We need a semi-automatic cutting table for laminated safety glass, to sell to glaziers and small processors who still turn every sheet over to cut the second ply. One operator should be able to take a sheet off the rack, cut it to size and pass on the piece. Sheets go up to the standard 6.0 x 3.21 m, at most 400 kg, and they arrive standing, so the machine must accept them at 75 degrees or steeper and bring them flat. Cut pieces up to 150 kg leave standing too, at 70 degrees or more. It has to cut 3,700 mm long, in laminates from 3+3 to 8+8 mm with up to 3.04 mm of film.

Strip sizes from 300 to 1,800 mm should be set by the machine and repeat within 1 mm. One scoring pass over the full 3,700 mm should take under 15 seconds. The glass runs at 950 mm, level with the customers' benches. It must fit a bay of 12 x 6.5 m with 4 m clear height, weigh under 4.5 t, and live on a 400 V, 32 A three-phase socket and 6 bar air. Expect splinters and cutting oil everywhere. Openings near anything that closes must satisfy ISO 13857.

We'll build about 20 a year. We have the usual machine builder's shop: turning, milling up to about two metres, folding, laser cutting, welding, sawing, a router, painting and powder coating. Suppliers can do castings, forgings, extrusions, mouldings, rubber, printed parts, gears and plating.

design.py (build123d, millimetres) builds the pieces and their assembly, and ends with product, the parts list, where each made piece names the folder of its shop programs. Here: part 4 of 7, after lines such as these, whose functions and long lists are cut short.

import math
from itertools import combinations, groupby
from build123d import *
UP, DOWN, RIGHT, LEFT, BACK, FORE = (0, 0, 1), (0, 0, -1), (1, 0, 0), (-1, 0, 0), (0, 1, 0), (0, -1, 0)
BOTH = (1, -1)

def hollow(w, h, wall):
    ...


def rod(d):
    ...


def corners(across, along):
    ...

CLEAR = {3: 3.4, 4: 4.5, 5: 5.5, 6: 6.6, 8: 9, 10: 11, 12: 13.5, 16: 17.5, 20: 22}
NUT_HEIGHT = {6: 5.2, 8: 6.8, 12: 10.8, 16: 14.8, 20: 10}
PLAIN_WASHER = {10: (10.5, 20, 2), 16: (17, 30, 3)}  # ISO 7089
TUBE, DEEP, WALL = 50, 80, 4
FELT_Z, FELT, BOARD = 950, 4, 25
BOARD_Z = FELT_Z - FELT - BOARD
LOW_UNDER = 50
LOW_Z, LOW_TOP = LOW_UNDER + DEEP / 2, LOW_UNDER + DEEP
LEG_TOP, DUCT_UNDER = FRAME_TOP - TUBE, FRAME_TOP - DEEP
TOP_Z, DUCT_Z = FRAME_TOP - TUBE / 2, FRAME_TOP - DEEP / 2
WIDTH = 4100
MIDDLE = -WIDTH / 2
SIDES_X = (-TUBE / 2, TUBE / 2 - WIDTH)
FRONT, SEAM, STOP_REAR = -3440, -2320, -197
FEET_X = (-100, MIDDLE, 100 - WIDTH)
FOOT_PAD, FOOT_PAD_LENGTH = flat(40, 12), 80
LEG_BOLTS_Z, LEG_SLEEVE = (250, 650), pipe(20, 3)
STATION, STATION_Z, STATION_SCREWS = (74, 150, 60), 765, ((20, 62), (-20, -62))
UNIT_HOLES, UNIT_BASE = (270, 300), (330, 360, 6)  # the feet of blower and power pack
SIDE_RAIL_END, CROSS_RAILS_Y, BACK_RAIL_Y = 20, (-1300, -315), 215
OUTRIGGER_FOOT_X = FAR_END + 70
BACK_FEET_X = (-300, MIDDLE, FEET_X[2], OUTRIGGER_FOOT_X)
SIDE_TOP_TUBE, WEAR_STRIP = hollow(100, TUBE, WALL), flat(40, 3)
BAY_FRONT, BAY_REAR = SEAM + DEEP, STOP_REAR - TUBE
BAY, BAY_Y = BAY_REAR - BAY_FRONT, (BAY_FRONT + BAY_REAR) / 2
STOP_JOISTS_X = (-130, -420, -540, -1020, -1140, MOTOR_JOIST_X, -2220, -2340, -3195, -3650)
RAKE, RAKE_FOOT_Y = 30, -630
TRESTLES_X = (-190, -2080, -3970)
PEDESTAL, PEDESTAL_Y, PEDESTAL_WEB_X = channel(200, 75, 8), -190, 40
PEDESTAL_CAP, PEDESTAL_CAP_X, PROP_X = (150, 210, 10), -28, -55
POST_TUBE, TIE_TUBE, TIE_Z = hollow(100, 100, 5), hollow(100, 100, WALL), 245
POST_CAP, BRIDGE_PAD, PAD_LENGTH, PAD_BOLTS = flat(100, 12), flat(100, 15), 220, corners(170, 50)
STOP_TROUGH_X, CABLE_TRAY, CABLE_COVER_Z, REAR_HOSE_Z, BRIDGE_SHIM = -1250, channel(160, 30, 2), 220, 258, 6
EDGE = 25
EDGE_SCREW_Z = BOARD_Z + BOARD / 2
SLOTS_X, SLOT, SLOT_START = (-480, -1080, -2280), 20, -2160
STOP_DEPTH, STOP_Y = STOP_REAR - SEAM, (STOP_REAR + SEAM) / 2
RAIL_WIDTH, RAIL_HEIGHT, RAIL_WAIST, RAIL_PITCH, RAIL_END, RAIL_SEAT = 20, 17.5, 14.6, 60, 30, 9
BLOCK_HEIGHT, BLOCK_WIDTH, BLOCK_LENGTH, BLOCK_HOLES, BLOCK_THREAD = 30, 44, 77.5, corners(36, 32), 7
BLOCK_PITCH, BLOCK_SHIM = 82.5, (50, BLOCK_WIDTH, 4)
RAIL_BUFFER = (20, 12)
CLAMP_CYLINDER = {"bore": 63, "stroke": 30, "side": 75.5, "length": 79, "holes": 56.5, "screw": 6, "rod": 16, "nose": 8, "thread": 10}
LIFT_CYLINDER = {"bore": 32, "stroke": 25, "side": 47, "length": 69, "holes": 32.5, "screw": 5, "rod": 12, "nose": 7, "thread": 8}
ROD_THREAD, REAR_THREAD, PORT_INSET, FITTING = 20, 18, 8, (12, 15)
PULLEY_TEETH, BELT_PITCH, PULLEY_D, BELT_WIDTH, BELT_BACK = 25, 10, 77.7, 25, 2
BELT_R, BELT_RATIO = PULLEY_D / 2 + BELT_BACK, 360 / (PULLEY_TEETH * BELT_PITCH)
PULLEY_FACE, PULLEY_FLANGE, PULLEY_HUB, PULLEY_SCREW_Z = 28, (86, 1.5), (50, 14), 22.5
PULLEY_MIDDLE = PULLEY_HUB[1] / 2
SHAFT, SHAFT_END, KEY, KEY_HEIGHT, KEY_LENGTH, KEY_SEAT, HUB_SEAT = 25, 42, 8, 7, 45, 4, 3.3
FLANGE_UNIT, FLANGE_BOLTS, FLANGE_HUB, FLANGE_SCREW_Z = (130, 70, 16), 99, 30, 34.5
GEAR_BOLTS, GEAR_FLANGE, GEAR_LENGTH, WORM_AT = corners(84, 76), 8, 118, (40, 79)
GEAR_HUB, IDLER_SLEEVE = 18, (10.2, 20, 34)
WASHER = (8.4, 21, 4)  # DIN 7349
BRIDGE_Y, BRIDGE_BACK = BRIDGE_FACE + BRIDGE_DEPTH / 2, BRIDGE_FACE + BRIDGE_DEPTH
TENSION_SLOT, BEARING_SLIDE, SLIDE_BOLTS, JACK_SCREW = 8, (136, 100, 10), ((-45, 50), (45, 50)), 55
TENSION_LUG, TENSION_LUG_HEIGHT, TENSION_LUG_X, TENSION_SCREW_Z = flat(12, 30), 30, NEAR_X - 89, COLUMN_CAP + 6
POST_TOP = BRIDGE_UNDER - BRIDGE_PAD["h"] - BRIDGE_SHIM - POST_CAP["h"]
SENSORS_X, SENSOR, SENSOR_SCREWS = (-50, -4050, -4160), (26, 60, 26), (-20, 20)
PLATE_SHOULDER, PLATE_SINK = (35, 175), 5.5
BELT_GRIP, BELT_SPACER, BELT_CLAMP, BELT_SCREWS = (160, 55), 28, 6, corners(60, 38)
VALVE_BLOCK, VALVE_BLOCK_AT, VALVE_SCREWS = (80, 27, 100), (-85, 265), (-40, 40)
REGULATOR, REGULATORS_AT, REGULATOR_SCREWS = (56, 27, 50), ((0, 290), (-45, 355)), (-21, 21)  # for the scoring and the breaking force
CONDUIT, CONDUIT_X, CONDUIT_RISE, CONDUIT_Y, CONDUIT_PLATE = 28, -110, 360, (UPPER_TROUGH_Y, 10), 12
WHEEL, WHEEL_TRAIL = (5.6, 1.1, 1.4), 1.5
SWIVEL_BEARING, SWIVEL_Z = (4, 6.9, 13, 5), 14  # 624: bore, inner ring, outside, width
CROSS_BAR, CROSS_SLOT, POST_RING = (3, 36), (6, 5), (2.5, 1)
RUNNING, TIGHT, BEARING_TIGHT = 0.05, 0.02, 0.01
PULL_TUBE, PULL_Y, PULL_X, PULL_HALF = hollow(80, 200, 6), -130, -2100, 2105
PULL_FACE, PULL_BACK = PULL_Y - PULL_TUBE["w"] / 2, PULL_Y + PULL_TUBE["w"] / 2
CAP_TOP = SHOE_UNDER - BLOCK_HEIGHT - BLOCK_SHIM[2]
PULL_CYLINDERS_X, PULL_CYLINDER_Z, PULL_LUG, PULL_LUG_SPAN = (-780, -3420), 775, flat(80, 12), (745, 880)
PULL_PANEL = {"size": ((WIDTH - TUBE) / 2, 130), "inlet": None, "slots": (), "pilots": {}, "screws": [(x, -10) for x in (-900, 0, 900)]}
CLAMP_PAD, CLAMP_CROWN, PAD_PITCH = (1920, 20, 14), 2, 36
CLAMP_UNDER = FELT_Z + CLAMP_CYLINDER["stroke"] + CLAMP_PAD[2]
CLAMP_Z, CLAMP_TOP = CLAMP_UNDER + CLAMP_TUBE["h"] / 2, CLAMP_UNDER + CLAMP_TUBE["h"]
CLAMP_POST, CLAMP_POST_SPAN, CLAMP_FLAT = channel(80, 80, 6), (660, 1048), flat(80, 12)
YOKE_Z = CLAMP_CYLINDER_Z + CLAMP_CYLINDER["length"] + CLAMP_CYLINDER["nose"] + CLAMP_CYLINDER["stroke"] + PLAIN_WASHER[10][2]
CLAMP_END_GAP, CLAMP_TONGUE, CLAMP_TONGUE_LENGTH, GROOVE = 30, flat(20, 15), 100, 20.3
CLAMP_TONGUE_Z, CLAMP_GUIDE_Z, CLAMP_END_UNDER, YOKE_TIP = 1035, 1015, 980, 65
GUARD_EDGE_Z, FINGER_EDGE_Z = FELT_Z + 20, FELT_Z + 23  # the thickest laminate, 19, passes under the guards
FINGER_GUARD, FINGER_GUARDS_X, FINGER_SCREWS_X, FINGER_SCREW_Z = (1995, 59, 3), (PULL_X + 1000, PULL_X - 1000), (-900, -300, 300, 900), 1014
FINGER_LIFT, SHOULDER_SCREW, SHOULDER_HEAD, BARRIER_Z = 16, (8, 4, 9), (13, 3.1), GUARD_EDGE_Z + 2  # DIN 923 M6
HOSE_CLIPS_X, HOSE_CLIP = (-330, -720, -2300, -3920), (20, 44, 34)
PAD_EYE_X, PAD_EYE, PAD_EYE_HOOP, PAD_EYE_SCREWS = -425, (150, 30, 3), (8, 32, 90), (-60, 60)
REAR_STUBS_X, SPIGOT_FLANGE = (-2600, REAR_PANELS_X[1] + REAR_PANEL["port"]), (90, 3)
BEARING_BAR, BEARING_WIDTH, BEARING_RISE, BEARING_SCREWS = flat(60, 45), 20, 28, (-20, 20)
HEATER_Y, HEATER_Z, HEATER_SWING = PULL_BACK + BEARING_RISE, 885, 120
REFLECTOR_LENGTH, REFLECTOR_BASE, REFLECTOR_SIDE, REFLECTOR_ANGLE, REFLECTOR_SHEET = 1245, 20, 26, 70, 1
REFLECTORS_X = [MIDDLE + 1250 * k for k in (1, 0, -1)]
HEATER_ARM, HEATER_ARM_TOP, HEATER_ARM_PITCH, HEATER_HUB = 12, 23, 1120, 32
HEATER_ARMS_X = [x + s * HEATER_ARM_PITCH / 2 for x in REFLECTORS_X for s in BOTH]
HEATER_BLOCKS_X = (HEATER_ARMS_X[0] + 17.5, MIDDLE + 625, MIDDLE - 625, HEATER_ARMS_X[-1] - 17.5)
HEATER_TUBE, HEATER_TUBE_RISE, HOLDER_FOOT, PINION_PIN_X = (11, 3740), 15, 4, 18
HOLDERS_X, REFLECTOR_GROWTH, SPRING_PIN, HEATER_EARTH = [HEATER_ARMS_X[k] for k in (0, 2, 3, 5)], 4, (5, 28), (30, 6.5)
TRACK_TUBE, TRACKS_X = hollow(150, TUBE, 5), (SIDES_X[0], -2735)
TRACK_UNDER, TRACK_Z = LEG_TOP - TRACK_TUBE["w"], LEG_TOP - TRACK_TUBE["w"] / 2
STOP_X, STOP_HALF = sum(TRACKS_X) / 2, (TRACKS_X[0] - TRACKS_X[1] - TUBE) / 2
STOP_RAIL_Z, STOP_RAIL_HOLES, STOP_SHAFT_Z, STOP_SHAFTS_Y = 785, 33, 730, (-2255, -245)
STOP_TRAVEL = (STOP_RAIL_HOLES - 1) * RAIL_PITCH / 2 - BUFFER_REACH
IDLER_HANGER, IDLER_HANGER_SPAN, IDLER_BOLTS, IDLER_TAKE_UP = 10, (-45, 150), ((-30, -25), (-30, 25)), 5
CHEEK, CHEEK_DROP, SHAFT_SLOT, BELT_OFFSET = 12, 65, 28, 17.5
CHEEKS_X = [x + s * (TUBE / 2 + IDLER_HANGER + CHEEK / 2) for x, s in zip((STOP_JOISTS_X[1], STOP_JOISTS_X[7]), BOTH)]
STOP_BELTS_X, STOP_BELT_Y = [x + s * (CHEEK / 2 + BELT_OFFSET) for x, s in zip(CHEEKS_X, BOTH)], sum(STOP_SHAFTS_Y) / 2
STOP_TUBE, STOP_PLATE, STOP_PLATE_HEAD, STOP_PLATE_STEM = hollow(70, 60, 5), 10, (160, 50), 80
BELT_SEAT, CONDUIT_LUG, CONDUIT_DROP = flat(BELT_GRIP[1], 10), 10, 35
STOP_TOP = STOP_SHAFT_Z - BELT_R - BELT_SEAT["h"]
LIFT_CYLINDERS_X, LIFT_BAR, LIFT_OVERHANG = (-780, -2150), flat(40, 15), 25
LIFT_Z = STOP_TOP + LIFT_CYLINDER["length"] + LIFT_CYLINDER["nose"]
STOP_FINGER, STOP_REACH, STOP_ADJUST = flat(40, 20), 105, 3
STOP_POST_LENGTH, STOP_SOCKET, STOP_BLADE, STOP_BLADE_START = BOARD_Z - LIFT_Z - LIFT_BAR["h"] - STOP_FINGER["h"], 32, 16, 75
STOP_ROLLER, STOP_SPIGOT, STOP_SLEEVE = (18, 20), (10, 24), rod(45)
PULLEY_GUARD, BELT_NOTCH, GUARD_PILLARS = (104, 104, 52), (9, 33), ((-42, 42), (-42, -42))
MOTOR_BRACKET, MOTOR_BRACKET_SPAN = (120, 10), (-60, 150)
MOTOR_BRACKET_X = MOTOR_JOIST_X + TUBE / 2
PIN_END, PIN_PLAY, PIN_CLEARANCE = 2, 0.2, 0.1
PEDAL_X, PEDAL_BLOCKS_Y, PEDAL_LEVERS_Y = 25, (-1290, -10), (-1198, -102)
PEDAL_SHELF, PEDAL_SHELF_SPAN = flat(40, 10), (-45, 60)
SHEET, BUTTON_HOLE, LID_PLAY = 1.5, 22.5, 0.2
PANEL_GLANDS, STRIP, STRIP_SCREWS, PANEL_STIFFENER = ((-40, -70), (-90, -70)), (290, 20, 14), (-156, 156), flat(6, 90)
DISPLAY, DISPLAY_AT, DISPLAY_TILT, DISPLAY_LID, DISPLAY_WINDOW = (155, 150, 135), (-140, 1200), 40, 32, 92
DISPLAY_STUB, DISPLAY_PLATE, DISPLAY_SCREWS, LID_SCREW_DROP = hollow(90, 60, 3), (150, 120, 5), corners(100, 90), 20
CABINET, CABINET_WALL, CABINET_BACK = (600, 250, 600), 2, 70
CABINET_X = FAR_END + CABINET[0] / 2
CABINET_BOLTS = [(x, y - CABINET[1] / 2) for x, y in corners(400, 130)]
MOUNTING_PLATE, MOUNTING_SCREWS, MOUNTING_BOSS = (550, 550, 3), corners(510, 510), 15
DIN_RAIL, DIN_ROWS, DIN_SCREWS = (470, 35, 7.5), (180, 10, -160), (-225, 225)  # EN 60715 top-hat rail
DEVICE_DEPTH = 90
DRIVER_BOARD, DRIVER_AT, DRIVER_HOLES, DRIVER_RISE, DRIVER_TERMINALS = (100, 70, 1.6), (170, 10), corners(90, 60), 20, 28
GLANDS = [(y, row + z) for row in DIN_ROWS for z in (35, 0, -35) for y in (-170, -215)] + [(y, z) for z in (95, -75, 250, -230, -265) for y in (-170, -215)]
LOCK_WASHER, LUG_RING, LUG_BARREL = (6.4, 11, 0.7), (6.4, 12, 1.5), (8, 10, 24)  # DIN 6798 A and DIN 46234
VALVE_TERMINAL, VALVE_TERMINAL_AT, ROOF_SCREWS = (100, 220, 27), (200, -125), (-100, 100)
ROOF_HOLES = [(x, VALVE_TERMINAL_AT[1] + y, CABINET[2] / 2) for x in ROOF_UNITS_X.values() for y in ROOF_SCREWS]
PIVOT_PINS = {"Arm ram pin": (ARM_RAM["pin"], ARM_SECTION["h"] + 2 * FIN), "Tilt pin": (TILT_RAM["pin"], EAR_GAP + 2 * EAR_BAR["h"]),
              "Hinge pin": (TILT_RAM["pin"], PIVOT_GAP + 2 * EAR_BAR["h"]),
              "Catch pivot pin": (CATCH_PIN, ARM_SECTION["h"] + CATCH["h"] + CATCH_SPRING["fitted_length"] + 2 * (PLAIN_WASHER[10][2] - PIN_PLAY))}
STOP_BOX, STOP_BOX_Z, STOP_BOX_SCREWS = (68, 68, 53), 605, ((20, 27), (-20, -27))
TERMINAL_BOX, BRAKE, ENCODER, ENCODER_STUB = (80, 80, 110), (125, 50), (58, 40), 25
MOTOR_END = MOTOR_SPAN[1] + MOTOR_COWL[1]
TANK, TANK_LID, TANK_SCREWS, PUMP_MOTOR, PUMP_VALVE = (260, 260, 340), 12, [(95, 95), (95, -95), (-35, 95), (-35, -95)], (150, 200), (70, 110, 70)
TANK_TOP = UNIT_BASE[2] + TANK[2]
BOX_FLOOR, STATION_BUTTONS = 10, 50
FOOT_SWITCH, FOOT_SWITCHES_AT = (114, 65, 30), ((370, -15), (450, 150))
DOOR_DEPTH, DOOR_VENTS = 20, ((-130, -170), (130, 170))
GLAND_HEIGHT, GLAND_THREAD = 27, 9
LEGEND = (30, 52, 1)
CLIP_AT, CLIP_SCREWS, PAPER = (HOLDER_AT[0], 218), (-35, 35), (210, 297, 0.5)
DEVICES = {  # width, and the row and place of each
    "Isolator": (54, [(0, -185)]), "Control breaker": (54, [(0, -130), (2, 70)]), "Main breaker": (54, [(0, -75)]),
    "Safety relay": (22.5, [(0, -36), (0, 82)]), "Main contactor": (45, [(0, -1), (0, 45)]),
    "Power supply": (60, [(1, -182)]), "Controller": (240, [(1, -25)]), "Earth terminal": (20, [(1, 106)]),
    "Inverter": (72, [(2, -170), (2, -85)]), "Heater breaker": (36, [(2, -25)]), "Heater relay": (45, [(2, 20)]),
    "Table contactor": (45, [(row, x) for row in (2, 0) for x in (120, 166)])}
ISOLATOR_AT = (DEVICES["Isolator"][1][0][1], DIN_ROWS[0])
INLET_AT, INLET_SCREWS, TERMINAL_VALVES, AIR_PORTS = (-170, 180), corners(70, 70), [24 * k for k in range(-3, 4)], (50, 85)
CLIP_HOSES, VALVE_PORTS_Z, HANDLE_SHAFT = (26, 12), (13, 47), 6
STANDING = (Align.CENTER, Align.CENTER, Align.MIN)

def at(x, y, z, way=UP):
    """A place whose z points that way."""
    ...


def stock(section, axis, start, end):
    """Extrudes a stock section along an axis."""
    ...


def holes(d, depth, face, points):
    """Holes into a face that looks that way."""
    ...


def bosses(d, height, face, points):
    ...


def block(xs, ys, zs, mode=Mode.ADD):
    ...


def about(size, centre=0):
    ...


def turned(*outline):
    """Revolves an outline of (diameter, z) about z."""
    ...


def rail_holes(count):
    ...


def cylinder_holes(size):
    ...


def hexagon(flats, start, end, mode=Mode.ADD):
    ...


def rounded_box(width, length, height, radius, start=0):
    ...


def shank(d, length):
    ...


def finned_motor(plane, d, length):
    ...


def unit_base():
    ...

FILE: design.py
def make_pump_tank():
    with BuildPart() as tank:
        rounded_box(*TANK, 40, UNIT_BASE[2])
        fillet(tank.edges().group_by(Axis.Z)[-1], 12)
        unit_base()
        holes(8, 12, UP, [(x, y, TANK_TOP) for x, y in TANK_SCREWS])
        holes(150, TANK[2] - 10, UP, [(20, 0, TANK_TOP)])
    return tank.part


def make_pump_motor():
    top, (d, length) = TANK_TOP, PUMP_MOTOR
    with BuildPart() as motor:
        rounded_box(TANK[0] - 30, TANK[1] - 30, TANK_LID, 28, top)
        holes(CLEAR[8], TANK_LID, DOWN, [(x, y, top) for x, y in TANK_SCREWS])
        bosses(90, 130, DOWN, [(35, 0, top)])
        finned_motor(Plane(at(35, 0, top)), d - 14, length - 50)
        bosses(d + 2, 50, DOWN, [(35, 0, top + length)])
        block(about(PUMP_VALVE[0], -80), about(PUMP_VALVE[1]), (top, top + PUMP_VALVE[2]))
        bosses(36, 200, BACK, [(-80, -100, top + 45)])
        block(about(TERMINAL_BOX[0], 35), (0, TERMINAL_BOX[2]), about(TERMINAL_BOX[1], top + length / 2))
    return motor.part


# ---------------------------------------------------------------- fittings of heads and heater

def make_wheel_holder():
    """A pillar post with the wheel's axle. Its O-ring catches behind the bearings, so it pulls out by hand."""
    (d, width, axle), post, groove = WHEEL, SWIVEL_BEARING[0] - 0.03, SWIVEL_Z + 2 * SWIVEL_BEARING[3]
    root, tip = POST_RING[0], groove + POST_RING[1] + 0.1
    with BuildPart() as holder:
        turned((0, 1), (9, 1), (9, 11), (6.5, 11), (6.5, SWIVEL_Z), (post, SWIVEL_Z), (post, groove - 0.3), (root, groove - 0.3), (root, tip),
               (post, tip), (post, tip + 1), (post - 1, tip + 1.5), (0, tip + 1.5))
        block(about(CROSS_BAR[0]), about(CROSS_BAR[1]), (8, 11))
        block(about(9), about(width + 2 * RUNNING), (0, d + 1), Mode.SUBTRACT)
        bosses(axle - RUNNING, 4, BACK, [(WHEEL_TRAIL, -2, d / 2)])
    return holder.part


def make_scoring_wheel():
    d, width, axle = WHEEL
    flank = d - width * math.tan(math.radians(17.5))
    with BuildPart() as wheel:
        turned((axle, -width / 2), (flank, -width / 2), (d, 0), (flank, width / 2), (axle, width / 2))
    return wheel.part


def make_exhaust_valve():
    with BuildPart() as valve:
        turned(*shank(5, 6), (5, 0), (16, 0), (16, 22), (10, 22), (10, 34), (0, 34))
        bosses(10, 22, FORE, [(0, 0, 14)])
    return valve.part


def make_valve_block():
    width, depth, height = VALVE_BLOCK
    with BuildPart() as valves:
        rounded_box(width, height, depth, 3)
        for x in (-26, 0, 26):
            block(about(20, x), about(60), (depth, depth + 20))
            bosses(10, 12, UP, [(x, y, depth + 20) for y in (-18, 18)])
        holes(CLEAR[5], depth, UP, [(0, y, depth) for y in VALVE_SCREWS])
    return valves.part


def make_regulator():
    width, depth, height = REGULATOR
    with BuildPart() as regulator:
        rounded_box(width, height, depth, 4)
        bosses(26, 18, UP, [(0, 0, depth)])
        bosses(24, 32, BACK, [(0, height / 2, depth / 2)])
        holes(CLEAR[5], depth, UP, [(x, 0, depth) for x in REGULATOR_SCREWS])
    return regulator.part


def make_oiler():
    with BuildPart() as oiler:
        turned(*shank(5, 8), (5, 0), (10, 0), (10, 14), (36, 18), (36, 58), (14, 62), (8, 62), (8, 72), (0, 72))
    return oiler.part


def make_tube_holder():
    d = HEATER_TUBE[0]
    with BuildPart() as holder:
        block((-7, 20), about(16), (0, HOLDER_FOOT))
        block((8, 20), about(6), (0, HEATER_TUBE_RISE))
        bosses(d + 1, 12, RIGHT, [(8, 0, HEATER_TUBE_RISE)])
        holes(d, 12, RIGHT, [(20, 0, HEATER_TUBE_RISE)])
        block((8, 20), about(d - 1), (HEATER_TUBE_RISE, HEATER_TUBE_RISE + d), Mode.SUBTRACT)
        holes(CLEAR[4], HOLDER_FOOT, UP, [(0, 0, HOLDER_FOOT)])
    return holder.part


def make_quartz_tube():
    with BuildPart() as tube:
        stock(rod(HEATER_TUBE[0]), "X", *about(HEATER_TUBE[1]))
    return tube.part


# ---------------------------------------------------------------- electrics and air

def screw_wells(height, points):
    holes(CLEAR[5], height, UP, [(*p, height) for p in points])
    holes(10, height - BOX_FLOOR, UP, [(*p, height) for p in points])


def make_switch_box(size):
    with BuildPart() as box:
        rounded_box(*size, 3)
        screw_wells(size[2], [(0, y) for y in SENSOR_SCREWS])
    return box.part


def make_hose_clip():
    with BuildPart() as clip:
        Box(*HOSE_CLIP, align=STANDING)
        fillet(clip.edges().filter_by(Axis.X).group_by(Axis.Z)[-1], 8)
        holes(13, HOSE_CLIP[0], RIGHT, [(HOSE_CLIP[0] / 2, y, CLIP_HOSES[1]) for y in about(CLIP_HOSES[0])])
        screw_wells(HOSE_CLIP[2], [(0, 0)])
    return clip.part


def make_station_box():
    width, length, height = STATION
    with BuildPart() as box:
        rounded_box(width, length, 0.6 * height, 8)
        rounded_box(width - 2, length - 2, height, 7)
        fillet(box.edges().group_by(Axis.Z)[-1], 3)
        bosses(22, GLAND_HEIGHT, FORE, [(0, -length / 2, height / 3)])
        screw_wells(height, STATION_SCREWS)
        holes(9, 4, UP, [(-x, y, height) for x, y in STATION_SCREWS])  # the lid's other two screws
        bosses(7, 2.5, UP, [(-x, y, height - 4) for x, y in STATION_SCREWS])
    return box.part


def make_stop_box():
    with BuildPart() as box:
        rounded_box(*STOP_BOX, 6)
        bosses(22, GLAND_HEIGHT, FORE, [(0, -STOP_BOX[1] / 2, STOP_BOX[2] / 3)])
        screw_wells(STOP_BOX[2], STOP_BOX_SCREWS)
    return box.part


def make_foot_switch():
    length, width, height = FOOT_SWITCH
    with BuildPart() as switch:
        rounded_box(length, width, 4, 8)
        with BuildSketch(Plane.XZ) as side:
            Polygon((-length / 2, 4), (length / 2 - 4, 4), (length / 2 - 4, height / 2), (0, height), (-length / 2, height), align=None)
            fillet(side.vertices().sort_by(Axis.Y)[2:], 8)
        extrude(amount=width / 2 - 8, both=True)
    return switch.part


def button_head():
    turned((0, 0), (29.5, 0), (29.5, 9), (27, 11), (23.5, 11), (23.5, 9), (22.5, 9), (22.5, 11), (0, 11))


def make_station_button():
    with BuildPart() as button:
        button_head()
    return button.part


def make_push_button():
    with BuildPart() as button:
        button_head()
        stock(rod(22), "Z", -16, 0)
    return button.part


def make_knob():
    with BuildPart() as knob:
        turned((0, -16), (22, -16), (22, 0), (44, 0), (44, 4), (28, 8), (26, 26), (0, 26))
        block(about(4), about(34), (4, 28))
    return knob.part


def make_stop_head():
    with BuildPart() as head:
        turned((0, 0), (29.5, 0), (29.5, 18), (40, 22), (40, 32), (30, 37), (0, 38))
    return head.part


def make_stop_button():
    with BuildPart() as button:
        add(make_stop_head())
        stock(rod(22), "Z", -16, 0)
    return button.part


def make_pilot_lamp():
    with BuildPart() as lamp:
        rounded_box(LEGEND[0], LEGEND[0], 3, 2)
        turned((0, -15), (22, -15), (22, 0), (10, 0), (10, 6), (6, 8), (0, 8))
    return lamp.part


def make_contact_block():
    with BuildPart() as contacts:
        rounded_box(30, 40, 48, 3)
        holes(22, 14, DOWN, [(0, 0, 0)])
    return contacts.part


def make_terminal_strip():
    with BuildPart() as strip:
        rounded_box(STRIP[0] + 40, STRIP[1], SHEET, 3)
        Box(*STRIP, align=STANDING)
        holes(CLEAR[6], SHEET, UP, [(x, 0, SHEET) for x in STRIP_SCREWS])
    return strip.part


def make_legend_plate():
    width, length, thickness = LEGEND
    with BuildPart() as plate:
        block(about(width), (-width / 2, length - width / 2), (0, thickness))
        Hole(BUTTON_HOLE / 2)
    return plate.part


def make_stop_legend():
    with BuildPart() as plate:
        rounded_box(64, 64, LEGEND[2], 6)
        Hole(BUTTON_HOLE / 2)
    return plate.part


def make_gland():
    with BuildPart() as gland:
        turned((0, -GLAND_THREAD), (20, -GLAND_THREAD), (20, 0), (23, 0), (23, GLAND_HEIGHT - 5), (17, GLAND_HEIGHT), (0, GLAND_HEIGHT))
        hexagon(25, 0, 6)
        Hole(13 / 2)
    return gland.part


def make_gland_nut():
    with BuildPart() as nut:
        hexagon(26, 0, 6)
        Hole(20 / 2)
    return nut.part


def make_sheet_clip():
    with BuildPart() as clip:
        rounded_box(96, 18, 1, 3)
        with BuildSketch(Plane.YZ):
            Polygon((0, 0), (6, 0), (14, 16), (10, 18), (-34, 3), (-34, PAPER[2]), (-28, PAPER[2]), (0, 8), align=None)
        extrude(amount=25, both=True)
        holes(CLEAR[6], 1, UP, [(x, 0, 1) for x in CLIP_SCREWS])
    return clip.part


def make_cutting_list():
    with BuildPart() as paper:
        Box(*PAPER, align=(Align.CENTER, Align.MAX, Align.MIN))
    return paper.part


def make_position_display():
    with BuildPart() as display:
        rounded_box(96, 96, 8, 3)
        block(about(76), (10, 38), (7, 8), Mode.SUBTRACT)
        bosses(12, 2, UP, [(x, y, 8) for x in (-30, -10, 10, 30) for y in (-10, -30)])
        rounded_box(DISPLAY_WINDOW - 0.4, DISPLAY_WINDOW - 0.4, -70, 1)
    return display.part


def make_display_clamp():
    with BuildPart() as frame:
        stock({**hollow(DISPLAY_WINDOW + 9.6, DISPLAY_WINDOW + 9.6, 5), "r": 6}, "Z", 0, 10)
    return frame.part


def make_cabinet_box():
    """Its back lies on y = 0, and it opens toward -y."""
    (width, depth, height), wall = CABINET, CABINET_WALL
    with BuildPart() as box:
        block(about(width), (-depth, 0), about(height))
        block(about(width - 2 * wall), (wall - depth, -wall), about(height - 2 * wall), Mode.SUBTRACT)
        block(about(width - 40), (-depth, -wall), about(height - 40), Mode.SUBTRACT)
        bosses(16, MOUNTING_BOSS, FORE, [(x, 0, z) for x, z in MOUNTING_SCREWS])
        holes(6, 12, FORE, [(x, -MOUNTING_BOSS, z) for x, z in MOUNTING_SCREWS])
        holes(CLEAR[8], wall, DOWN, [(x, y, -height / 2) for x, y in CABINET_BOLTS])
        holes(20.5, wall, RIGHT, [(width / 2, y, z) for y, z in GLANDS])
        holes(40, wall, LEFT, [(-width / 2, *INLET_AT)])
        sides = [(-width / 2, INLET_AT[0] + y, INLET_AT[1] + z) for y, z in INLET_SCREWS]
        bosses(12, 8, RIGHT, sides)
        holes(5, 8, LEFT, sides)
        bosses(12, 10, DOWN, ROOF_HOLES)
        holes(5, 10, UP, ROOF_HOLES)
    return box.part


def make_cabinet_door():
    with BuildPart() as door:
        rounded_box(CABINET[0] - 6, CABINET[2] - 6, DOOR_DEPTH, 3)
        block(about(CABINET[0] - 10), about(CABINET[2] - 10), (0, DOOR_DEPTH - CABINET_WALL), Mode.SUBTRACT)
        bosses(28, 5, UP, [(CABINET[0] / 2 - 40, y, DOOR_DEPTH) for y in (-200, 200)])
        holes(HANDLE_SHAFT + 2, CABINET_WALL, UP, [(*ISOLATOR_AT, DOOR_DEPTH)])
        for x, y in DOOR_VENTS:
            with Locations((x, y, DOOR_DEPTH)):
                Box(150, 150, 6, align=STANDING)
                with GridLocations(0, 16, 1, 8):
                    Box(120, 6, 12, mode=Mode.SUBTRACT)
    return door.part


def make_isolator_handle():
    with BuildPart() as handle:
        rounded_box(64, 64, 10, 6)
        block(about(14), about(56), (10, 34))
        bosses(HANDLE_SHAFT, CABINET[1] + DOOR_DEPTH - MOUNTING_BOSS - MOUNTING_PLATE[2] - DEVICE_DEPTH, DOWN, [(0, 0, 0)])
    return handle.part


def make_cabinet_fan():
    with BuildPart() as fan:
        rounded_box(120, 120, 25, 6)
        with BuildSketch():
            Circle(57)
            Circle(22, mode=Mode.SUBTRACT)
            with PolarLocations(38, 7):
                Rectangle(42, 14, mode=Mode.SUBTRACT)
        extrude(amount=25, mode=Mode.SUBTRACT)
    return fan.part


def make_mains_inlet():
    with BuildPart() as inlet:
        rounded_box(90, 90, BOX_FLOOR, 6)
        holes(CLEAR[5], BOX_FLOOR, DOWN, [(x, y, 0) for x, y in INLET_SCREWS])
        bosses(72, 70, UP, [(0, 0, 0)])
        holes(64, 45, UP, [(0, 0, 70)])
        with PolarLocations(16, 5):
            Cylinder(3, 60, align=STANDING)
    return inlet.part


def make_din_rail():
    length, width, height = DIN_RAIL
    with BuildPart() as rail:
        block(about(length), about(27), (0, height))
        block(about(length), about(width), (height - 1, height))
        block(about(length), about(25), (1, height), Mode.SUBTRACT)
        holes(CLEAR[6], 1, UP, [(x, 0, 1) for x in DIN_SCREWS])
    return rail.part


def make_rail_device(name):
    width, (length, rail, height) = DEVICES[name][0], DIN_RAIL
    with BuildPart() as device:
        block(about(width), about(100), (3, DEVICE_DEPTH - 12))
        block(about(width), about(45), (3, DEVICE_DEPTH))
        block(about(width), about(rail - 2), (0, height), Mode.SUBTRACT)
        block(about(width), about(rail), (height - 1, height), Mode.SUBTRACT)
        with Locations((0, 0, DEVICE_DEPTH - 12)):
            with GridLocations(15, 70, int(width // 15), 2):
                Hole(3, 6)
    return device.part


def make_board_standoff():
    with BuildPart() as standoff:
        turned(*shank(3, 6), (3, 0), (0, 0))
        hexagon(5.5, 0, DRIVER_RISE)
        holes(3, 8, UP, [(0, 0, DRIVER_RISE)])
    return standoff.part


def make_valve_terminal():
    width, length, height = VALVE_TERMINAL
    with BuildPart() as terminal:
        rounded_box(width, length, height, 4)
        for y in TERMINAL_VALVES:
            block(about(width - 10), about(22, y), (height, height + 40))
            bosses(FITTING[0], FITTING[1] + 5, RIGHT, [(width / 2 - 5, y, z) for z in VALVE_PORTS_Z])
        holes(CLEAR[5], height, UP, [(0, y, height) for y in ROOF_SCREWS])
    return terminal.part


def air_module():
    width, length, height = VALVE_TERMINAL
    rounded_box(50, length, height, 4)
    turned((0, 0), (40, 0), (40, 65), (52, 65), (52, 105), (0, 105))
    bosses(16, 2 * AIR_PORTS[0], RIGHT, [(-AIR_PORTS[0], 0, AIR_PORTS[1])])
    holes(CLEAR[5], height, UP, [(0, y, height) for y in ROOF_SCREWS])


def make_air_unit():
    with BuildPart() as unit:
        air_module()
        bosses(32, 30, UP, [(0, 0, 105)])
        bosses(36, 50, FORE, [(0, 0, AIR_PORTS[1])])
    return unit.part


def make_shut_off_valve():
    with BuildPart() as unit:
        air_module()
        block(about(50), about(10), (105, 130))
        holes(8, 10, FORE, [(15, -5, 120)])
    return unit.part


def make_dump_valve():
    with BuildPart() as unit:
        air_module()
        rounded_box(30, 30, 30, 3, 105)
        bosses(24, 75, FORE, [(0, 0, AIR_PORTS[1])])
    return unit.part


# ---------------------------------------------------------------- where each piece goes, in the order of assembly

PLACES, PLACED, BODIES, JOINS, WELDMENTS, ORDER = {}, {}, {"frame": []}, [], [], []
JOINTS, STOPS, COUPLES, LOOPS, FOLLOWERS, SPRINGS, DRIVES, TOOLS = [], [], [], [], [], [], [], []
TURNED, FLIPPED, QUARTER = Rot(0, 0, 180), Rot(0, 180, 0), Rot(0, 0, 90)


def numbers(vector):
    return [round(v, 4) for v in vector]


def join(kind, copies, partners):
    JOINS.extend([copy, partners[k % len(partners)], kind] for k, copy in enumerate(copies))


class Group:
    """What is built aside, in a frame of its own."""

    def __init__(self, name, body="frame", frame=Pos(), steps=None):
        self.name, self.body, self.frame, self.copies = name, body, frame, []
        self.steps = [] if steps is None else steps

    def point(self, *p):
        return numbers((self.frame * Pos(*p)).position)

    def way(self, v):
        return numbers((self.frame * Pos(*v)).position - self.frame.position)

    def place(self, piece, places, body=None):
        known = PLACES.setdefault(piece, [])
        new = [self.frame * place for place in (places if isinstance(places, list) else [places])]
        copies = [f"{piece}-{len(known) + k + 1}" for k in range(len(new))]
        known += new
        BODIES.setdefault(body or self.body, []).extend(copies)
        self.copies += copies
        return copies

    def bring(self, copies, way, travel=150):
        """way is a direction, a list of moves from the place outward, or a word such as "threaded"."""
        if isinstance(way, str):
            self.steps.append({"put": copies, "in_place": way})
        elif isinstance(way, list):
            self.steps.append({"put": copies, "path": [self.way(move) for move in way]})
        else:
            self.steps.append({"put": copies, "from": self.way(way), "travel": travel})
        return copies

    def put(self, piece, places, way=UP, travel=150, body=None):
        return self.bring(self.place(piece, places, body), way, travel)

    def fit(self, piece, places, travel=25, body=None):
        """Puts in screws, nuts and bushes, each along its own axis."""
        return [copy for way, batch in groupby(places, lambda place: numbers(place.z_axis.direction))
                for copy in self.put(piece, list(batch), tuple(way), travel, body)]

    def screw(self, piece, face, points, frame=Pos(), body=None, out=None):
        """out is the way that a screw comes by, where it can't come straight."""
        travel = float(piece.split("x")[-1]) + 2
        for place in [frame * at(*p, face) for p in points]:
            axis = place.z_axis.direction
            self.put(piece, place, [tuple(axis * travel), out] if out else tuple(axis), travel, body)

    def take(self, group, way=UP, travel=150):
        ORDER.append({"group": group.name, "steps": group.steps})
        self.bring(["@" + group.name], way, travel)

    def weld(self):
        WELDMENTS.append(list(self.copies))

    def joint(self, name, kind, on, point, axis, span=None, **words):
        JOINTS.append({"name": name, "type": kind, "on": on, "moves": name, "at": self.point(*point), "axis": self.way(axis),
                       **({"range": list(span)} if span else {}), **words})


def stops(joint, ends, moving, fixed):
    STOPS.extend({"joint": joint, "at": end, "between": [moving[k % len(moving)], fixed[k % len(fixed)]]} for k, end in enumerate(ends))


def drive(joint, by, rated, peak, speed, **words):
    DRIVES.append({"joint": joint, "by": by, "rated": rated, "peak": peak, "speed": speed, **words})


def rivet_nuts(group, d, face, points, frame=Pos()):
    group.fit(f"Rivet nut M{d}", [frame * at(*p, face) for p in points], 20)


def foot_pads(group, points):
    group.put("Foot pad", [Pos(x, y, LOW_UNDER - FOOT_PAD["h"] / 2) for x, y in points], DOWN)


def feet(group, points, piece="Levelling foot"):
    for x, y in points:
        foot = Group(f"foot at {x:g}, {y:g}")
        foot.put(piece, Pos(x, y, 0))
        foot.put("Lock nut M20", Pos(x, y, LOW_UNDER - FOOT_PAD["h"] - NUT_HEIGHT[20]))
        group.take(foot, DOWN)


def air_cylinder(group, name, size, place, screw, moves, out=0, way=None, on=None):
    """Puts a cylinder on, with the screws that pass through it; gives its body and its rod."""
    parts = group.place(f"{name} cylinder", place, on) + group.place(f"{name} cylinder rod", place * Pos(0, 0, out), moves)
    sensor = group.place("Reed switch", place * Pos(size["side"] / 2, 0, size["length"] / 2), on) if size is CLAMP_CYLINDER else []
    group.bring(parts + sensor, way or tuple(place.z_axis.direction))
    if screw:
        group.screw(screw, UP, [(*p, size["length"]) for p in cylinder_holes(size)], place)
    return parts


def profile_rail(group, piece, count, place, screw, buffers=()):
    """Screws a rail down; the holes for its buffers stay free."""
    group.fit(piece, [place], 40)
    group.screw(screw, UP, [(x, 0, RAIL_SEAT) for x in rail_holes(count) if x not in buffers], place)


def rail_buffers(group, place, screw, buffers):
    copies = group.fit("Rail buffer", [place * Pos(x, 0, 0) for x in buffers])
    group.screw(screw, UP, [(x, 0, RAIL_HEIGHT + RAIL_BUFFER[1] - PLATE_SINK) for x in buffers], place, out=tuple(place.z_axis.direction * 100))
    return copies


def flange_unit(group, place, shaft, way, travel=80):
    parts = group.place("Flange bearing housing", place, "frame") + group.place("Flange bearing ring", place, shaft)
    group.bring(parts, way, travel)
    group.screw("Set screw M6x6", FORE, [(0, -SHAFT / 2 - 6, FLANGE_SCREW_Z)], place, shaft)


def flange_bolts(group, place):
    group.screw("Hexagon bolt M10x25", UP, [(x, 0, FLANGE_UNIT[2]) for x in about(FLANGE_BOLTS)], place)


def slide_bolts(group, face, points, place):
    """They pass through slots, and lock a belt's take-up."""
    group.fit("Thick washer", [place * at(*p, face) for p in points])
    group.screw("Hexagon bolt M8x25", face, [Vector(p) + Vector(face) * WASHER[2] for p in points], place)


def jack_screw(group, lug, reach):
    """reach is from the middle of the lug to the slide that the screw pushes."""
    group.put("Nut M8", lug * at(-TENSION_LUG["w"] / 2, 0, TENSION_SCREW_Z, LEFT), tuple(lug.z_axis.direction))
    group.screw(f"Hexagon bolt M8x{JACK_SCREW}", LEFT, [(reach - JACK_SCREW, 0, TENSION_SCREW_Z)], lug, out=tuple(lug.z_axis.direction * 100))


def key_screw(group, place, z, shaft):
    group.screw("Set screw M6x10", FORE, [(0, KEY_SEAT - KEY_HEIGHT - SHAFT / 2 - 10, z)], place, shaft)


def gearmotor(group, name, place, keyway, shaft, ratio, travel, braked=False):
    """Pushes a worm gearmotor onto its shaft; gives its stator and its rotor."""
    (x, z), spin = WORM_AT, f"{name.lower()} rotor"
    wheel, rotor = group.place(f"{name} worm wheel", place * keyway, shaft), group.place(f"{name} motor rotor", place, spin)
    fixed = group.place(f"{name} motor stator", place, "frame") + group.place(f"{name} gearbox case", place, "frame")
    if braked:
        fixed += group.place(f"{name} motor brake", place * at(x, MOTOR_END, z, BACK), "frame")
    fixed += group.place(f"{name} encoder", place * at(x, MOTOR_END + braked * BRAKE[1], z, BACK), "frame")
    group.bring(fixed + wheel + rotor, tuple(place.z_axis.direction), travel)
    group.joint(spin, "hinge", "frame", (place * Pos(x, 0, z)).position, place.y_axis.direction)
    COUPLES.append({"follows": spin, "drive": shaft, "ratio": ratio, "between": rotor + wheel, "unit": True})
    return fixed[:1] + rotor


def gear_bolts(group, place):
    for x, y in GEAR_BOLTS:
        group.screw("Hexagon bolt M8x20", UP, [(x, y, GEAR_FLANGE)], place, out=tuple(place.x_axis.direction * 3 * x))


def pivot_pin(group, piece, place, body):
    d, grip = PIVOT_PINS[piece]
    pin = group.fit(piece, [place], grip + 10, body)
    join("snap", group.fit(f"Circlip {d}", [place * side * Pos(0, 0, grip / 2 + PIN_PLAY) for side in (Pos(), FLIPPED)], 10, body), pin)
    return pin


def ram(group, piece, name, size, pin, foot, head, axis, moves, way):
    """A ram from a pin on the frame to a pin on what it moves; gives its barrel and its rod."""
    line = Vector(head) - Vector(foot)
    place, out = Plane(foot, x_dir=axis, z_dir=line).location, line.length - size["closed"]
    parts = group.place(f"{piece} ram barrel", place, f"{name} barrel") + group.place(f"{piece} ram rod", place * Pos(0, 0, out), f"{name} rod")
    group.bring(parts, way)
    pivot_pin(group, pin, at(*foot, axis), "frame")
    group.joint(f"{name} barrel", "hinge", "frame", foot, axis)
    group.joint(f"{name} rod", "slide", f"{name} barrel", head, line.normalized(), (-out, size["stroke"] - out))
    LOOPS.append({"between": [f"{name} rod", moves], "at": list(head), "axis": list(axis)})
    return parts


def unit_nuts(group, place):
    rivet_nuts(group, 8, UP, [(*p, 0) for p in corners(*UNIT_HOLES)], place)


def unit_bolts(group, place, bolt):
    group.screw(bolt, UP, [(*p, UNIT_BASE[2]) for p in corners(*UNIT_HOLES)], place)


def power_pack(group, x, y):
    place = Pos(x, y, LOW_TOP)
    unit = Group(f"power pack at {x}, {y}", frame=place)
    unit.put("Power pack tank", Pos())
    unit.put("Power pack motor", Pos())
    unit.screw("Hexagon bolt M8x20", UP, [(*p, TANK_TOP + TANK_LID) for p in TANK_SCREWS])
    unit_nuts(group, place)
    group.take(unit, [(0, 0, 20), (700, 0, 0)])
    unit_bolts(group, place, "Hexagon bolt M8x25")


def blower(group, place, way, bolt):
    group.bring(group.place("Blower casing", place) + group.place("Blower motor", place), way)
    unit_bolts(group, place, bolt)


def deck(group, name, panel, place, screw, under=BOARD, way=UP, travel=150):
    if panel is not PULL_PANEL:
        rivet_nuts(group, 6, UP, [(x, y, BOARD_Z - under) for x, y in panel["screws"]], place)
    below = group.put(f"{name} channel board", place * Pos(0, 0, BOARD_Z - under), way, travel) if panel["inlet"] else []
    board = group.put(f"{name} deck board", place * Pos(0, 0, BOARD_Z), way, travel)
    group.screw(screw, UP, [(x, y, BOARD_Z + BOARD) for x, y in panel["screws"]], place)
    join("glue", below + group.put(f"{name} felt", place * Pos(0, 0, FELT_Z - FELT), way, travel), board)
    return board


def edge(group, piece, section, place, screws, boards, rise=0):
    """place lies on the floor under the panel's side, and looks out toward its -y."""
    strip = group.put(piece, place * Pos(0, section["w"] / 2 - EDGE, FELT_Z + rise - section["h"] / 2), tuple(-place.y_axis.direction))
    join("glue", boards, strip)
    group.screw("Wood screw 4x50", FORE, [(x, -EDGE, EDGE_SCREW_Z) for x in screws], place)


def earth_screw(group, screw, place, body=None):
    group.fit("Lock washer", [place], body=body)
    group.fit("Earth lug", [place * Pos(0, 0, LOCK_WASHER[2])], body=body)
    group.screw(screw, UP, [(0, 0, LOCK_WASHER[2] + LUG_RING[2])], place, body)


def gland(group, places, wall, opening):
    """opening is the way out of the housing."""
    group.fit("Cable gland", places)
    group.put("Gland nut", [place * Pos(0, 0, -wall) * FLIPPED for place in places], [tuple(places[0].z_axis.direction * -40), tuple(Vector(opening) * 250)])


# ---------------------------------------------------------------- main frame and sizing stops

STOP_MOTOR_PLACE = at(MOTOR_BRACKET_X + MOTOR_BRACKET[1], STOP_SHAFTS_Y[0], STOP_SHAFT_Z, RIGHT) * TURNED
TRACKS = [Pos(TRACKS_X[0], BAY_Y, 0), Pos(TRACKS_X[1], BAY_Y, 0) * TURNED]
STOP_RAILS = [track * at(-TUBE / 2, 0, STOP_RAIL_Z, LEFT) for track in TRACKS]
DRIVE_ENDS, IDLER_ENDS = [[at(x + s * CHEEK / 2, y, STOP_SHAFT_Z, (s, 0, 0)) for x, s in zip(CHEEKS_X, BOTH)] for y in STOP_SHAFTS_Y]
IDLER_JACK = IDLER_TAKE_UP + TENSION_LUG["w"] / 2
IDLER_LUGS = [end * Pos(-PULLEY_GUARD[0] / 2 - IDLER_JACK, 0, -CHEEK - IDLER_HANGER) for end in IDLER_ENDS]
CONDUIT_LUG_AT = (STOP_TROUGH_X, BAY_Y + CONDUIT_LUG / 2, STOP_TOP - STOP_TUBE["h"] - CONDUIT_DROP)
STOP_BUFFERS = rail_holes(STOP_RAIL_HOLES)[::STOP_RAIL_HOLES - 1]


def main_frame():
    g = Group("main frame")
    front, duct, rear, outrigger = SEAM + TUBE / 2, SEAM + DEEP / 2, STOP_REAR - TUBE / 2, CROSS_RAILS_Y[1]
    g.put("Low cross rail", Pos(0, front, LOW_Z))
    g.put("Pedal side rail", Pos(SIDES_X[0], SEAM, LOW_Z))
    g.put("Main side rail", Pos(SIDES_X[1], SEAM, LOW_Z) * FLIPPED)
    g.put("Middle cross rail", [Pos(0, y, LOW_Z) for y in CROSS_RAILS_Y])
    g.put("Outrigger", Pos(-WIDTH, outrigger, LOW_Z))
    g.put("Sleeper", [Pos(x, 0, LOW_Z) for x in TRESTLES_X])
    g.put("Cabinet sleeper", [Pos(CABINET_X + x, 0, LOW_Z) for x, y in CABINET_BOLTS[::2]])
    g.put("Back rail", Pos(0, BACK_RAIL_Y, LOW_Z))
    g.put("Pedal shelf", [Pos(0, y, LOW_TOP + PEDAL_SHELF["h"] / 2) for y in PEDAL_BLOCKS_Y])
    g.put("Stop trough", Pos(STOP_TROUGH_X, 0, LOW_TOP) * QUARTER)
    for piece, place in (("Pedestal", Pos(PEDESTAL_WEB_X, PEDESTAL_Y, LOW_TOP) * QUARTER),
                         ("Trestle tie", Pos(0, 0, TIE_Z)),
                         ("Bridge post", Pos(0, BRIDGE_Y, LOW_TOP)),
                         ("Post cap", Pos(0, BRIDGE_Y, POST_TOP + POST_CAP["h"] / 2)),
                         ("Pedestal cap", Pos(0, PEDESTAL_Y, CAP_TOP - PEDESTAL_CAP[2])),
                         ("Prop", Pos(PROP_X, rear, CAP_TOP))):
        g.put(piece, [Pos(x, 0, 0) * place for x in TRESTLES_X])
    for z in (LOW_TOP, CABLE_COVER_Z):
        g.put("Cable tray", [Pos((near + far) / 2, 0, z) * FLIPPED for near, far in zip(TRESTLES_X, TRESTLES_X[1:])])
    g.put("Lower trough", Pos(0, CONDUIT_Y[1], TIE_Z + TIE_TUBE["w"] / 2))
    g.put("Bolted leg", [Pos(x, duct, LOW_TOP) for x in SIDES_X])
    g.put("Leg sleeve", [Pos(x, duct, z) for x in SIDES_X for z in LEG_BOLTS_Z], FORE)
    g.put("Short leg", Pos(MIDDLE, front, LOW_TOP) * QUARTER)
    g.put("Raking leg", Pos(SIDES_X[0], RAKE_FOOT_Y, LOW_TOP) * Rot(-RAKE, 0, 0))
    g.put("Stop duct", Pos(0, duct, DUCT_Z))
    g.put("Air stub", [Pos(x, duct, DUCT_UNDER) for x in REAR_STUBS_X], DOWN)
    g.put("Rear top rail", Pos(0, rear, DUCT_Z))
    g.put("Pull lug", [Pos(x, BAY_REAR - PULL_LUG["h"] / 2, PULL_CYLINDER_Z) for x in PULL_CYLINDERS_X])
    g.put("Track beam", [track * Pos(0, 0, TRACK_Z) for track in TRACKS], UP, 250)
    g.put("Track joist", Pos(TRACKS_X[1], BAY_Y, TOP_Z))
    g.put("Stop joist", [Pos(x, BAY_Y, DUCT_Z) for x in STOP_JOISTS_X])
    g.put("Motor bracket", at(MOTOR_BRACKET_X, STOP_SHAFTS_Y[0], STOP_SHAFT_Z, RIGHT), DOWN, 250)
    g.put("Drive cheek", [at(x - CHEEK / 2, STOP_SHAFTS_Y[0], STOP_SHAFT_Z, RIGHT) for x in CHEEKS_X], DOWN)
    g.put("Idler hanger", [at(x - (s * (CHEEK + IDLER_HANGER) + IDLER_HANGER) / 2, STOP_SHAFTS_Y[1], STOP_SHAFT_Z, RIGHT) for x, s in zip(CHEEKS_X, BOTH)], DOWN)
    g.put("Tension lug", IDLER_LUGS, FORE)
    g.put("Far top rail", Pos(SIDES_X[1], SEAM, TOP_Z))
    side = g.put("Side top rail", Pos(SIDES_X[0], STOP_Y, LEG_TOP + SIDE_TOP_TUBE["w"] / 2))
    points = [(x, y) for x in FEET_X for y in (front, *CROSS_RAILS_Y)] + [(x, BACK_RAIL_Y) for x in BACK_FEET_X] + [(OUTRIGGER_FOOT_X, outrigger)]
    foot_pads(g, points)
    g.weld()
    feet(g, points)
    join("glue", g.put("Wear strip", Pos(SIDES_X[0], STOP_Y, LEG_TOP + SIDE_TOP_TUBE["w"] + WEAR_STRIP["h"] / 2) * QUARTER), side)
    return g

def stop_lift():
    g = Group("stop lift", "stop lift", Pos(0, BAY_Y, LIFT_Z))
    top = LIFT_BAR["h"] + STOP_FINGER["h"]
    g.put("Lift bar", Pos(STOP_X, 0, LIFT_BAR["h"] / 2))
    g.fit("Stop pin", [at(x, 0, 0, DOWN) for x in SLOTS_X], 60)
    g.put("Stop finger", [Pos(x, 0, top - STOP_FINGER["h"] / 2) * QUARTER for x in SLOTS_X])
    g.fit("Washer M16", [Pos(x, 0, top) for x in SLOTS_X])
    g.fit("Nut M16", [Pos(x, 0, top + PLAIN_WASHER[16][2]) for x in SLOTS_X])
    posts = [Pos(x, STOP_REACH, top) for x in SLOTS_X]
    spigots = g.fit("Stop post", posts)
    g.screw("Hexagon bolt M16x45", DOWN, [(x, STOP_REACH, LIFT_BAR["h"]) for x in SLOTS_X])
    g.fit("Stop roller", [post * Pos(0, 0, STOP_POST_LENGTH) for post in posts], 30)
    join("snap", g.fit("Circlip 10", [post * Pos(0, 0, STOP_POST_LENGTH + STOP_ROLLER[1] + PIN_PLAY) for post in posts]), spigots)
    return g


def stop_carriage():
    g = Group("stop carriage", "stop carriage")
    g.put("Stop beam", Pos(STOP_X, BAY_Y, STOP_TOP - STOP_TUBE["h"] / 2))
    sleeves = g.put("Stop sleeve", [Pos(x, BAY_Y, STOP_TOP) for x in SLOTS_X])
    g.put("Stop end plate", [track * at(-TUBE / 2 - BLOCK_HEIGHT - BLOCK_SHIM[2] - STOP_PLATE, 0, STOP_RAIL_Z, RIGHT) for track in TRACKS])
    g.put("Belt seat", [Pos(x, STOP_BELT_Y, STOP_TOP + BELT_SEAT["h"] / 2) * QUARTER for x in STOP_BELTS_X])
    g.put("Conduit lug", at(*CONDUIT_LUG_AT, FORE), DOWN)
    g.weld()
    for z, face in ((STOP_TOP, UP), (STOP_TOP - STOP_TUBE["h"], DOWN)):
        join("press", g.fit("Pivot bush", [at(x, BAY_Y, z, face) for x in SLOTS_X]), sleeves)
    cylinders = [air_cylinder(g, "Lift", LIFT_CYLINDER, Pos(x, BAY_Y, STOP_TOP), "Cap screw M5x80", "stop lift") for x in LIFT_CYLINDERS_X]
    g.take(stop_lift(), UP, 200)
    g.screw("Hexagon bolt M8x30", UP, [(x, BAY_Y, LIFT_Z + LIFT_BAR["h"]) for x in LIFT_CYLINDERS_X], body="stop lift")
    span = (0, LIFT_CYLINDER["stroke"])
    g.joint("stop lift", "slide", "stop carriage", (SLOTS_X[1], BAY_Y, STOP_TOP), UP, span)
    stops("stop lift", span, cylinders[0][1:], cylinders[0][:1])
    drive("stop lift", cylinders[0], 960, 960, 50)
    return g


def pulley_guard(g, place):
    guard = Group(f"pulley guard at {place.position.X:g}, {place.position.Y:g}", frame=place * at(0, 0, PULLEY_GUARD[2], DOWN))
    guard.put("Pulley guard", Pos())
    guard.put("Guard pillar", [Pos(x, y, 0) for x, y in GUARD_PILLARS])
    guard.weld()
    g.take(guard, [tuple(place.z_axis.direction * 49), tuple(place.x_axis.direction * 200)])
    g.screw("Cap screw M5x20", DOWN, [(x, y, -CHEEK) for x, y in GUARD_PILLARS], place)


def stop_guides(g):
    blocks = []
    for place in STOP_RAILS:
        guide = Group(f"stop guide {len(blocks) // 2 + 1}")
        profile_rail(guide, "Stop rail", STOP_RAIL_HOLES, place, "Cap screw M5x16", STOP_BUFFERS)
        for s in BOTH:
            blocks += guide.put("Rail block", place * Pos(s * BLOCK_PITCH / 2, 0, 0), tuple(s * place.x_axis.direction), 1000, "stop carriage")
        g.take(guide, tuple(place.z_axis.direction), 60)
        buffers = rail_buffers(g, place, "Cap screw M5x30", STOP_BUFFERS)
    g.take(stop_carriage(), DOWN, 300)
    for place in STOP_RAILS:
        g.put("Block shim", [place * Pos(x, 0, BLOCK_HEIGHT) for x in about(BLOCK_PITCH)], DOWN, body="stop carriage")
        points = [(s * BLOCK_PITCH / 2 + x, y, BLOCK_HEIGHT + BLOCK_SHIM[2] + STOP_PLATE) for s in BOTH for x, y in BLOCK_HOLES]
        g.screw("Cap screw M5x20", UP, points, place, "stop carriage")
    g.joint("stop carriage", "slide", "frame", (STOP_X, BAY_Y, STOP_RAIL_Z), BACK, about(2 * STOP_TRAVEL))
    stops("stop carriage", about(2 * STOP_TRAVEL), blocks[2:], buffers[::-1])


def stop_drive(g):
    name, hub = "stop shaft", STOP_MOTOR_PLACE * TURNED
    shaft, bearings = Group(name, name), [end * at(0, 0, -CHEEK, DOWN) * QUARTER for end in DRIVE_ENDS]
    shaft.put("Keyed shaft", at(STOP_X, STOP_SHAFTS_Y[0], STOP_SHAFT_Z, RIGHT))
    shaft.put("Parallel key", hub * Pos(0, 0, GEAR_LENGTH + GEAR_HUB - KEY_LENGTH / 2), DOWN)
    motor = gearmotor(shaft, "Stop", STOP_MOTOR_PLACE, TURNED, name, 30, 1400, braked=True)
    key_screw(shaft, hub, GEAR_LENGTH + GEAR_HUB / 2, name)
    for place in bearings:
        flange_unit(shaft, place, name, tuple(-place.z_axis.direction), 120)
    g.take(shaft, [(0, 400, 0), (0, 0, -150), (2600, 0, 0)])
    for place in bearings:
        flange_bolts(g, place)
    gear_bolts(g, STOP_MOTOR_PLACE)
    g.joint(name, "hinge", "frame", (STOP_X, STOP_SHAFTS_Y[0], STOP_SHAFT_Z), RIGHT)

    pulleys, plates, belts = [], [], []
    for side, x, front, rear, lug, keyway in zip(("near", "far"), STOP_BELTS_X, DRIVE_ENDS, IDLER_ENDS, IDLER_LUGS, (Pos(), TURNED)):
        seat, out, idler = front * Pos(0, 0, BELT_OFFSET) * keyway, tuple(front.z_axis.direction), f"{side} stop idler"
        g.put("Parallel key", seat * Pos(0, 0, PULLEY_MIDDLE), DOWN, body=name)
        pulleys += g.put("Pulley", seat, out, 60, name)
        key_screw(g, seat, PULLEY_SCREW_Z, name)
        slide = Group(idler, frame=rear)
        slide.put("Idler slide", Pos(0, 0, -CHEEK))
        wheel, inner = slide.bring(slide.place("Idler pulley", Pos(0, 0, BELT_OFFSET), idler) + slide.place("Idler sleeve", Pos()), UP)
        slide.screw("Cap screw M10x45", UP, [(0, 0, IDLER_SLEEVE[2])])
        g.take(slide, DOWN)
        slide_bolts(g, DOWN, [(*p, -CHEEK - IDLER_HANGER) for p in IDLER_BOLTS], rear)
        jack_screw(g, lug, IDLER_JACK)
        belts += g.put("Stop belt", at(x, STOP_BELT_Y, STOP_SHAFT_Z, RIGHT), "threaded")
        grip = Pos(x, STOP_BELT_Y, STOP_SHAFT_Z - PULLEY_D / 2 + BELT_CLAMP) * QUARTER
        plates += g.put("Belt plate", grip * FLIPPED, out, 70, "stop carriage")
        g.screw("Cap screw M5x16", UP, [(*p, 0) for p in BELT_SCREWS], grip, "stop carriage")
        for place in (front, rear * TURNED):
            pulley_guard(g, place)
        g.joint(idler, "hinge", "frame", (x, STOP_SHAFTS_Y[1], STOP_SHAFT_Z), RIGHT)
        COUPLES.append({"follows": idler, "drive": name, "between": [wheel, pulleys[-1]], "belt": belts[-1]})
    COUPLES.insert(0, {"follows": name, "drive": "stop carriage", "ratio": BELT_RATIO, "between": [pulleys[0], plates[0]], "belt": belts[0]})
    drive("stop carriage", motor, 1250, 1900, 190, brake=True)  # 2.5 N m, 30:1 at 68%, on a pitch radius of 39.8


# ---------------------------------------------------------------- pull beam, heater and front clamp

CLAMP_ENDS = [Pos(PULL_X + PULL_HALF, PULL_Y, 0), Pos(PULL_X - PULL_HALF, PULL_Y, 0) * TURNED]
HEATER_PARKED = Pos(0, HEATER_Y, HEATER_Z) * Rot(-HEATER_SWING, 0, 0)
DISPLAY_PLACE = Pos(DISPLAY_AT[0], PULL_Y, DISPLAY_AT[1]) * Rot(0, DISPLAY_TILT, 0)


def bushed_block(name, place, body):
    g = Group(name, body, place)
    seat = g.put("Bearing block", Pos())
    join("press", g.fit("Guide bush", [at(BEARING_WIDTH / 2, 0, BEARING_RISE - BEARING_BAR["h"] / 2, RIGHT)]), seat)
    return g


def block_screws(group, place):
    group.screw("Cap screw M6x55", UP, [(0, y, BEARING_BAR["h"] / 2) for y in BEARING_SCREWS], place)


def cross_pins(group, places, hubs, shaft):
    pins = group.fit("Spring pin", [HEATER_PARKED * Pos(x, 0, -SPRING_PIN[1] / 2) for x in places], 35, "heater")
    join("press", pins, hubs)
    join("press", pins, shaft)


def heater(blocks):
    g = Group("heater", "heater")
    shaft, arms = g.put("Heater shaft", HEATER_PARKED), {}
    for x in sorted([*HEATER_ARMS_X, *HEATER_BLOCKS_X], key=lambda x: abs(x - MIDDLE)):
        way = RIGHT if x > MIDDLE else LEFT
        if x in HEATER_BLOCKS_X:
            k = HEATER_BLOCKS_X.index(x)
            g.take(bushed_block(f"heater bearing {k + 1}", blocks[k], "separation"), way, 1600)
        else:
            arms[x] = g.put("Heater arm", HEATER_PARKED * at(x - HEATER_ARM / 2, 0, 0, RIGHT), way, 1600)[0]
    cross_pins(g, arms, list(arms.values()), shaft)
    earth_screw(g, "Button screw M6x12", HEATER_PARKED * at(HEATER_ARMS_X[-1] + HEATER_ARM / 2, *HEATER_EARTH, RIGHT) * Rot(0, 0, 15))
    bed = HEATER_PARKED * Pos(0, -HEATER_Y, HEATER_ARM_TOP + REFLECTOR_SHEET)
    g.fit("Reflector", [bed * Pos(x, 0, -REFLECTOR_SHEET) for x in REFLECTORS_X])
    holders = g.fit("Tube holder", [bed * Pos(x, 0, 0) for x in HOLDERS_X], 40)
    g.screw("Cap screw M4x12", UP, [(x, 0, HOLDER_FOOT) for x in HOLDERS_X], bed)
    g.screw("Cap screw M4x12", UP, [(x, 0, 0) for x in HEATER_ARMS_X if x not in HOLDERS_X], bed)
    join("snap", holders, g.fit("Quartz heater tube", [bed * Pos(MIDDLE, 0, HEATER_TUBE_RISE)], 40))
    return g


def display():
    g = Group("display", "front clamp", DISPLAY_PLACE * Pos(0, 0, DISPLAY[2] + 2 * SHEET))
    g.put("Display lid", FLIPPED)
    g.put("Position display", Pos())
    g.put("Display clamp", Pos(0, 0, -SHEET) * FLIPPED, DOWN)
    return g


def front_clamp():
    g = Group("front clamp", "front clamp")
    beam = g.put("Clamp beam", Pos(PULL_X, PULL_Y, CLAMP_Z))
    g.put("Clamp end plate", [end * Pos(-CLAMP_END_GAP - CLAMP_FLAT["h"] / 2, 0, CLAMP_END_UNDER) * QUARTER for end in CLAMP_ENDS])
    g.fit("Clamp tongue", [end * at(CLAMP_TONGUE["h"] / 2 - CLAMP_END_GAP, 0, CLAMP_TONGUE_Z, RIGHT) * QUARTER for end in CLAMP_ENDS])
    g.put("Clamp yoke", [end * Pos(0, 0, YOKE_Z + CLAMP_FLAT["h"] / 2) for end in CLAMP_ENDS])
    g.put("Display stub", Pos(DISPLAY_AT[0], PULL_Y, CLAMP_TOP))
    g.put("Display plate", DISPLAY_PLACE * Pos(0, 0, -DISPLAY_PLATE[2]))
    g.weld()
    for turn in (Pos(), TURNED):
        half = Pos(MIDDLE, PULL_Y, CLAMP_UNDER) * turn
        join("glue", g.put("Clamp pad", [half * at(0, y + CLAMP_PAD[1] / 2, 0, FORE) for y in about(PAD_PITCH)], DOWN), beam)
    for k, (name, x) in enumerate(zip(("near guard", "far guard"), FINGER_GUARDS_X), 1):
        place = at(x, PULL_FACE - (SHOULDER_SCREW[1] - FINGER_GUARD[2]) / 2, FINGER_EDGE_Z, FORE)
        guard = g.put("Finger guard", place, FORE, body=name)
        screws = g.fit("Shoulder screw", [at(x + dx, PULL_FACE, FINGER_SCREW_Z, FORE) for dx in FINGER_SCREWS_X])
        g.joint(name, "slide", "front clamp", place.position, UP, (0, FINGER_LIFT))
        stops(name, (0, FINGER_LIFT), guard, screws[:1])
        FOLLOWERS.append({"joint": name, "between": [guard[0], f"Pull felt-{k}"], "toward": -1})
    g.put("Pad eye", Pos(PAD_EYE_X, PULL_Y, CLAMP_TOP))
    g.screw("Button screw M5x10", UP, [(PAD_EYE_X + x, PULL_Y, CLAMP_TOP + PAD_EYE[2]) for x in PAD_EYE_SCREWS])
    g.put("Hose clip", [Pos(x, PULL_Y, CLAMP_TOP) for x in HOSE_CLIPS_X])
    g.screw("Cap screw M5x16", UP, [(x, PULL_Y, CLAMP_TOP + BOX_FLOOR) for x in HOSE_CLIPS_X])
    g.fit("Display case", [DISPLAY_PLACE])
    g.screw("Button screw M5x10", UP, [(x, y, SHEET) for x, y in DISPLAY_SCREWS], DISPLAY_PLACE)
    gland(g, [DISPLAY_PLACE * at(-DISPLAY[0] / 2, 0, DISPLAY[2] / 3, LEFT)], SHEET, DISPLAY_PLACE.z_axis.direction)
    g.take(display(), tuple(DISPLAY_PLACE.z_axis.direction))
    for s in BOTH:
        g.screw("Tapping screw 2.9x9.5", (s, 0, 0), [(s * (DISPLAY[0] / 2 + SHEET + LID_PLAY), 0, DISPLAY[2] + SHEET - LID_SCREW_DROP)], DISPLAY_PLACE)
    return g
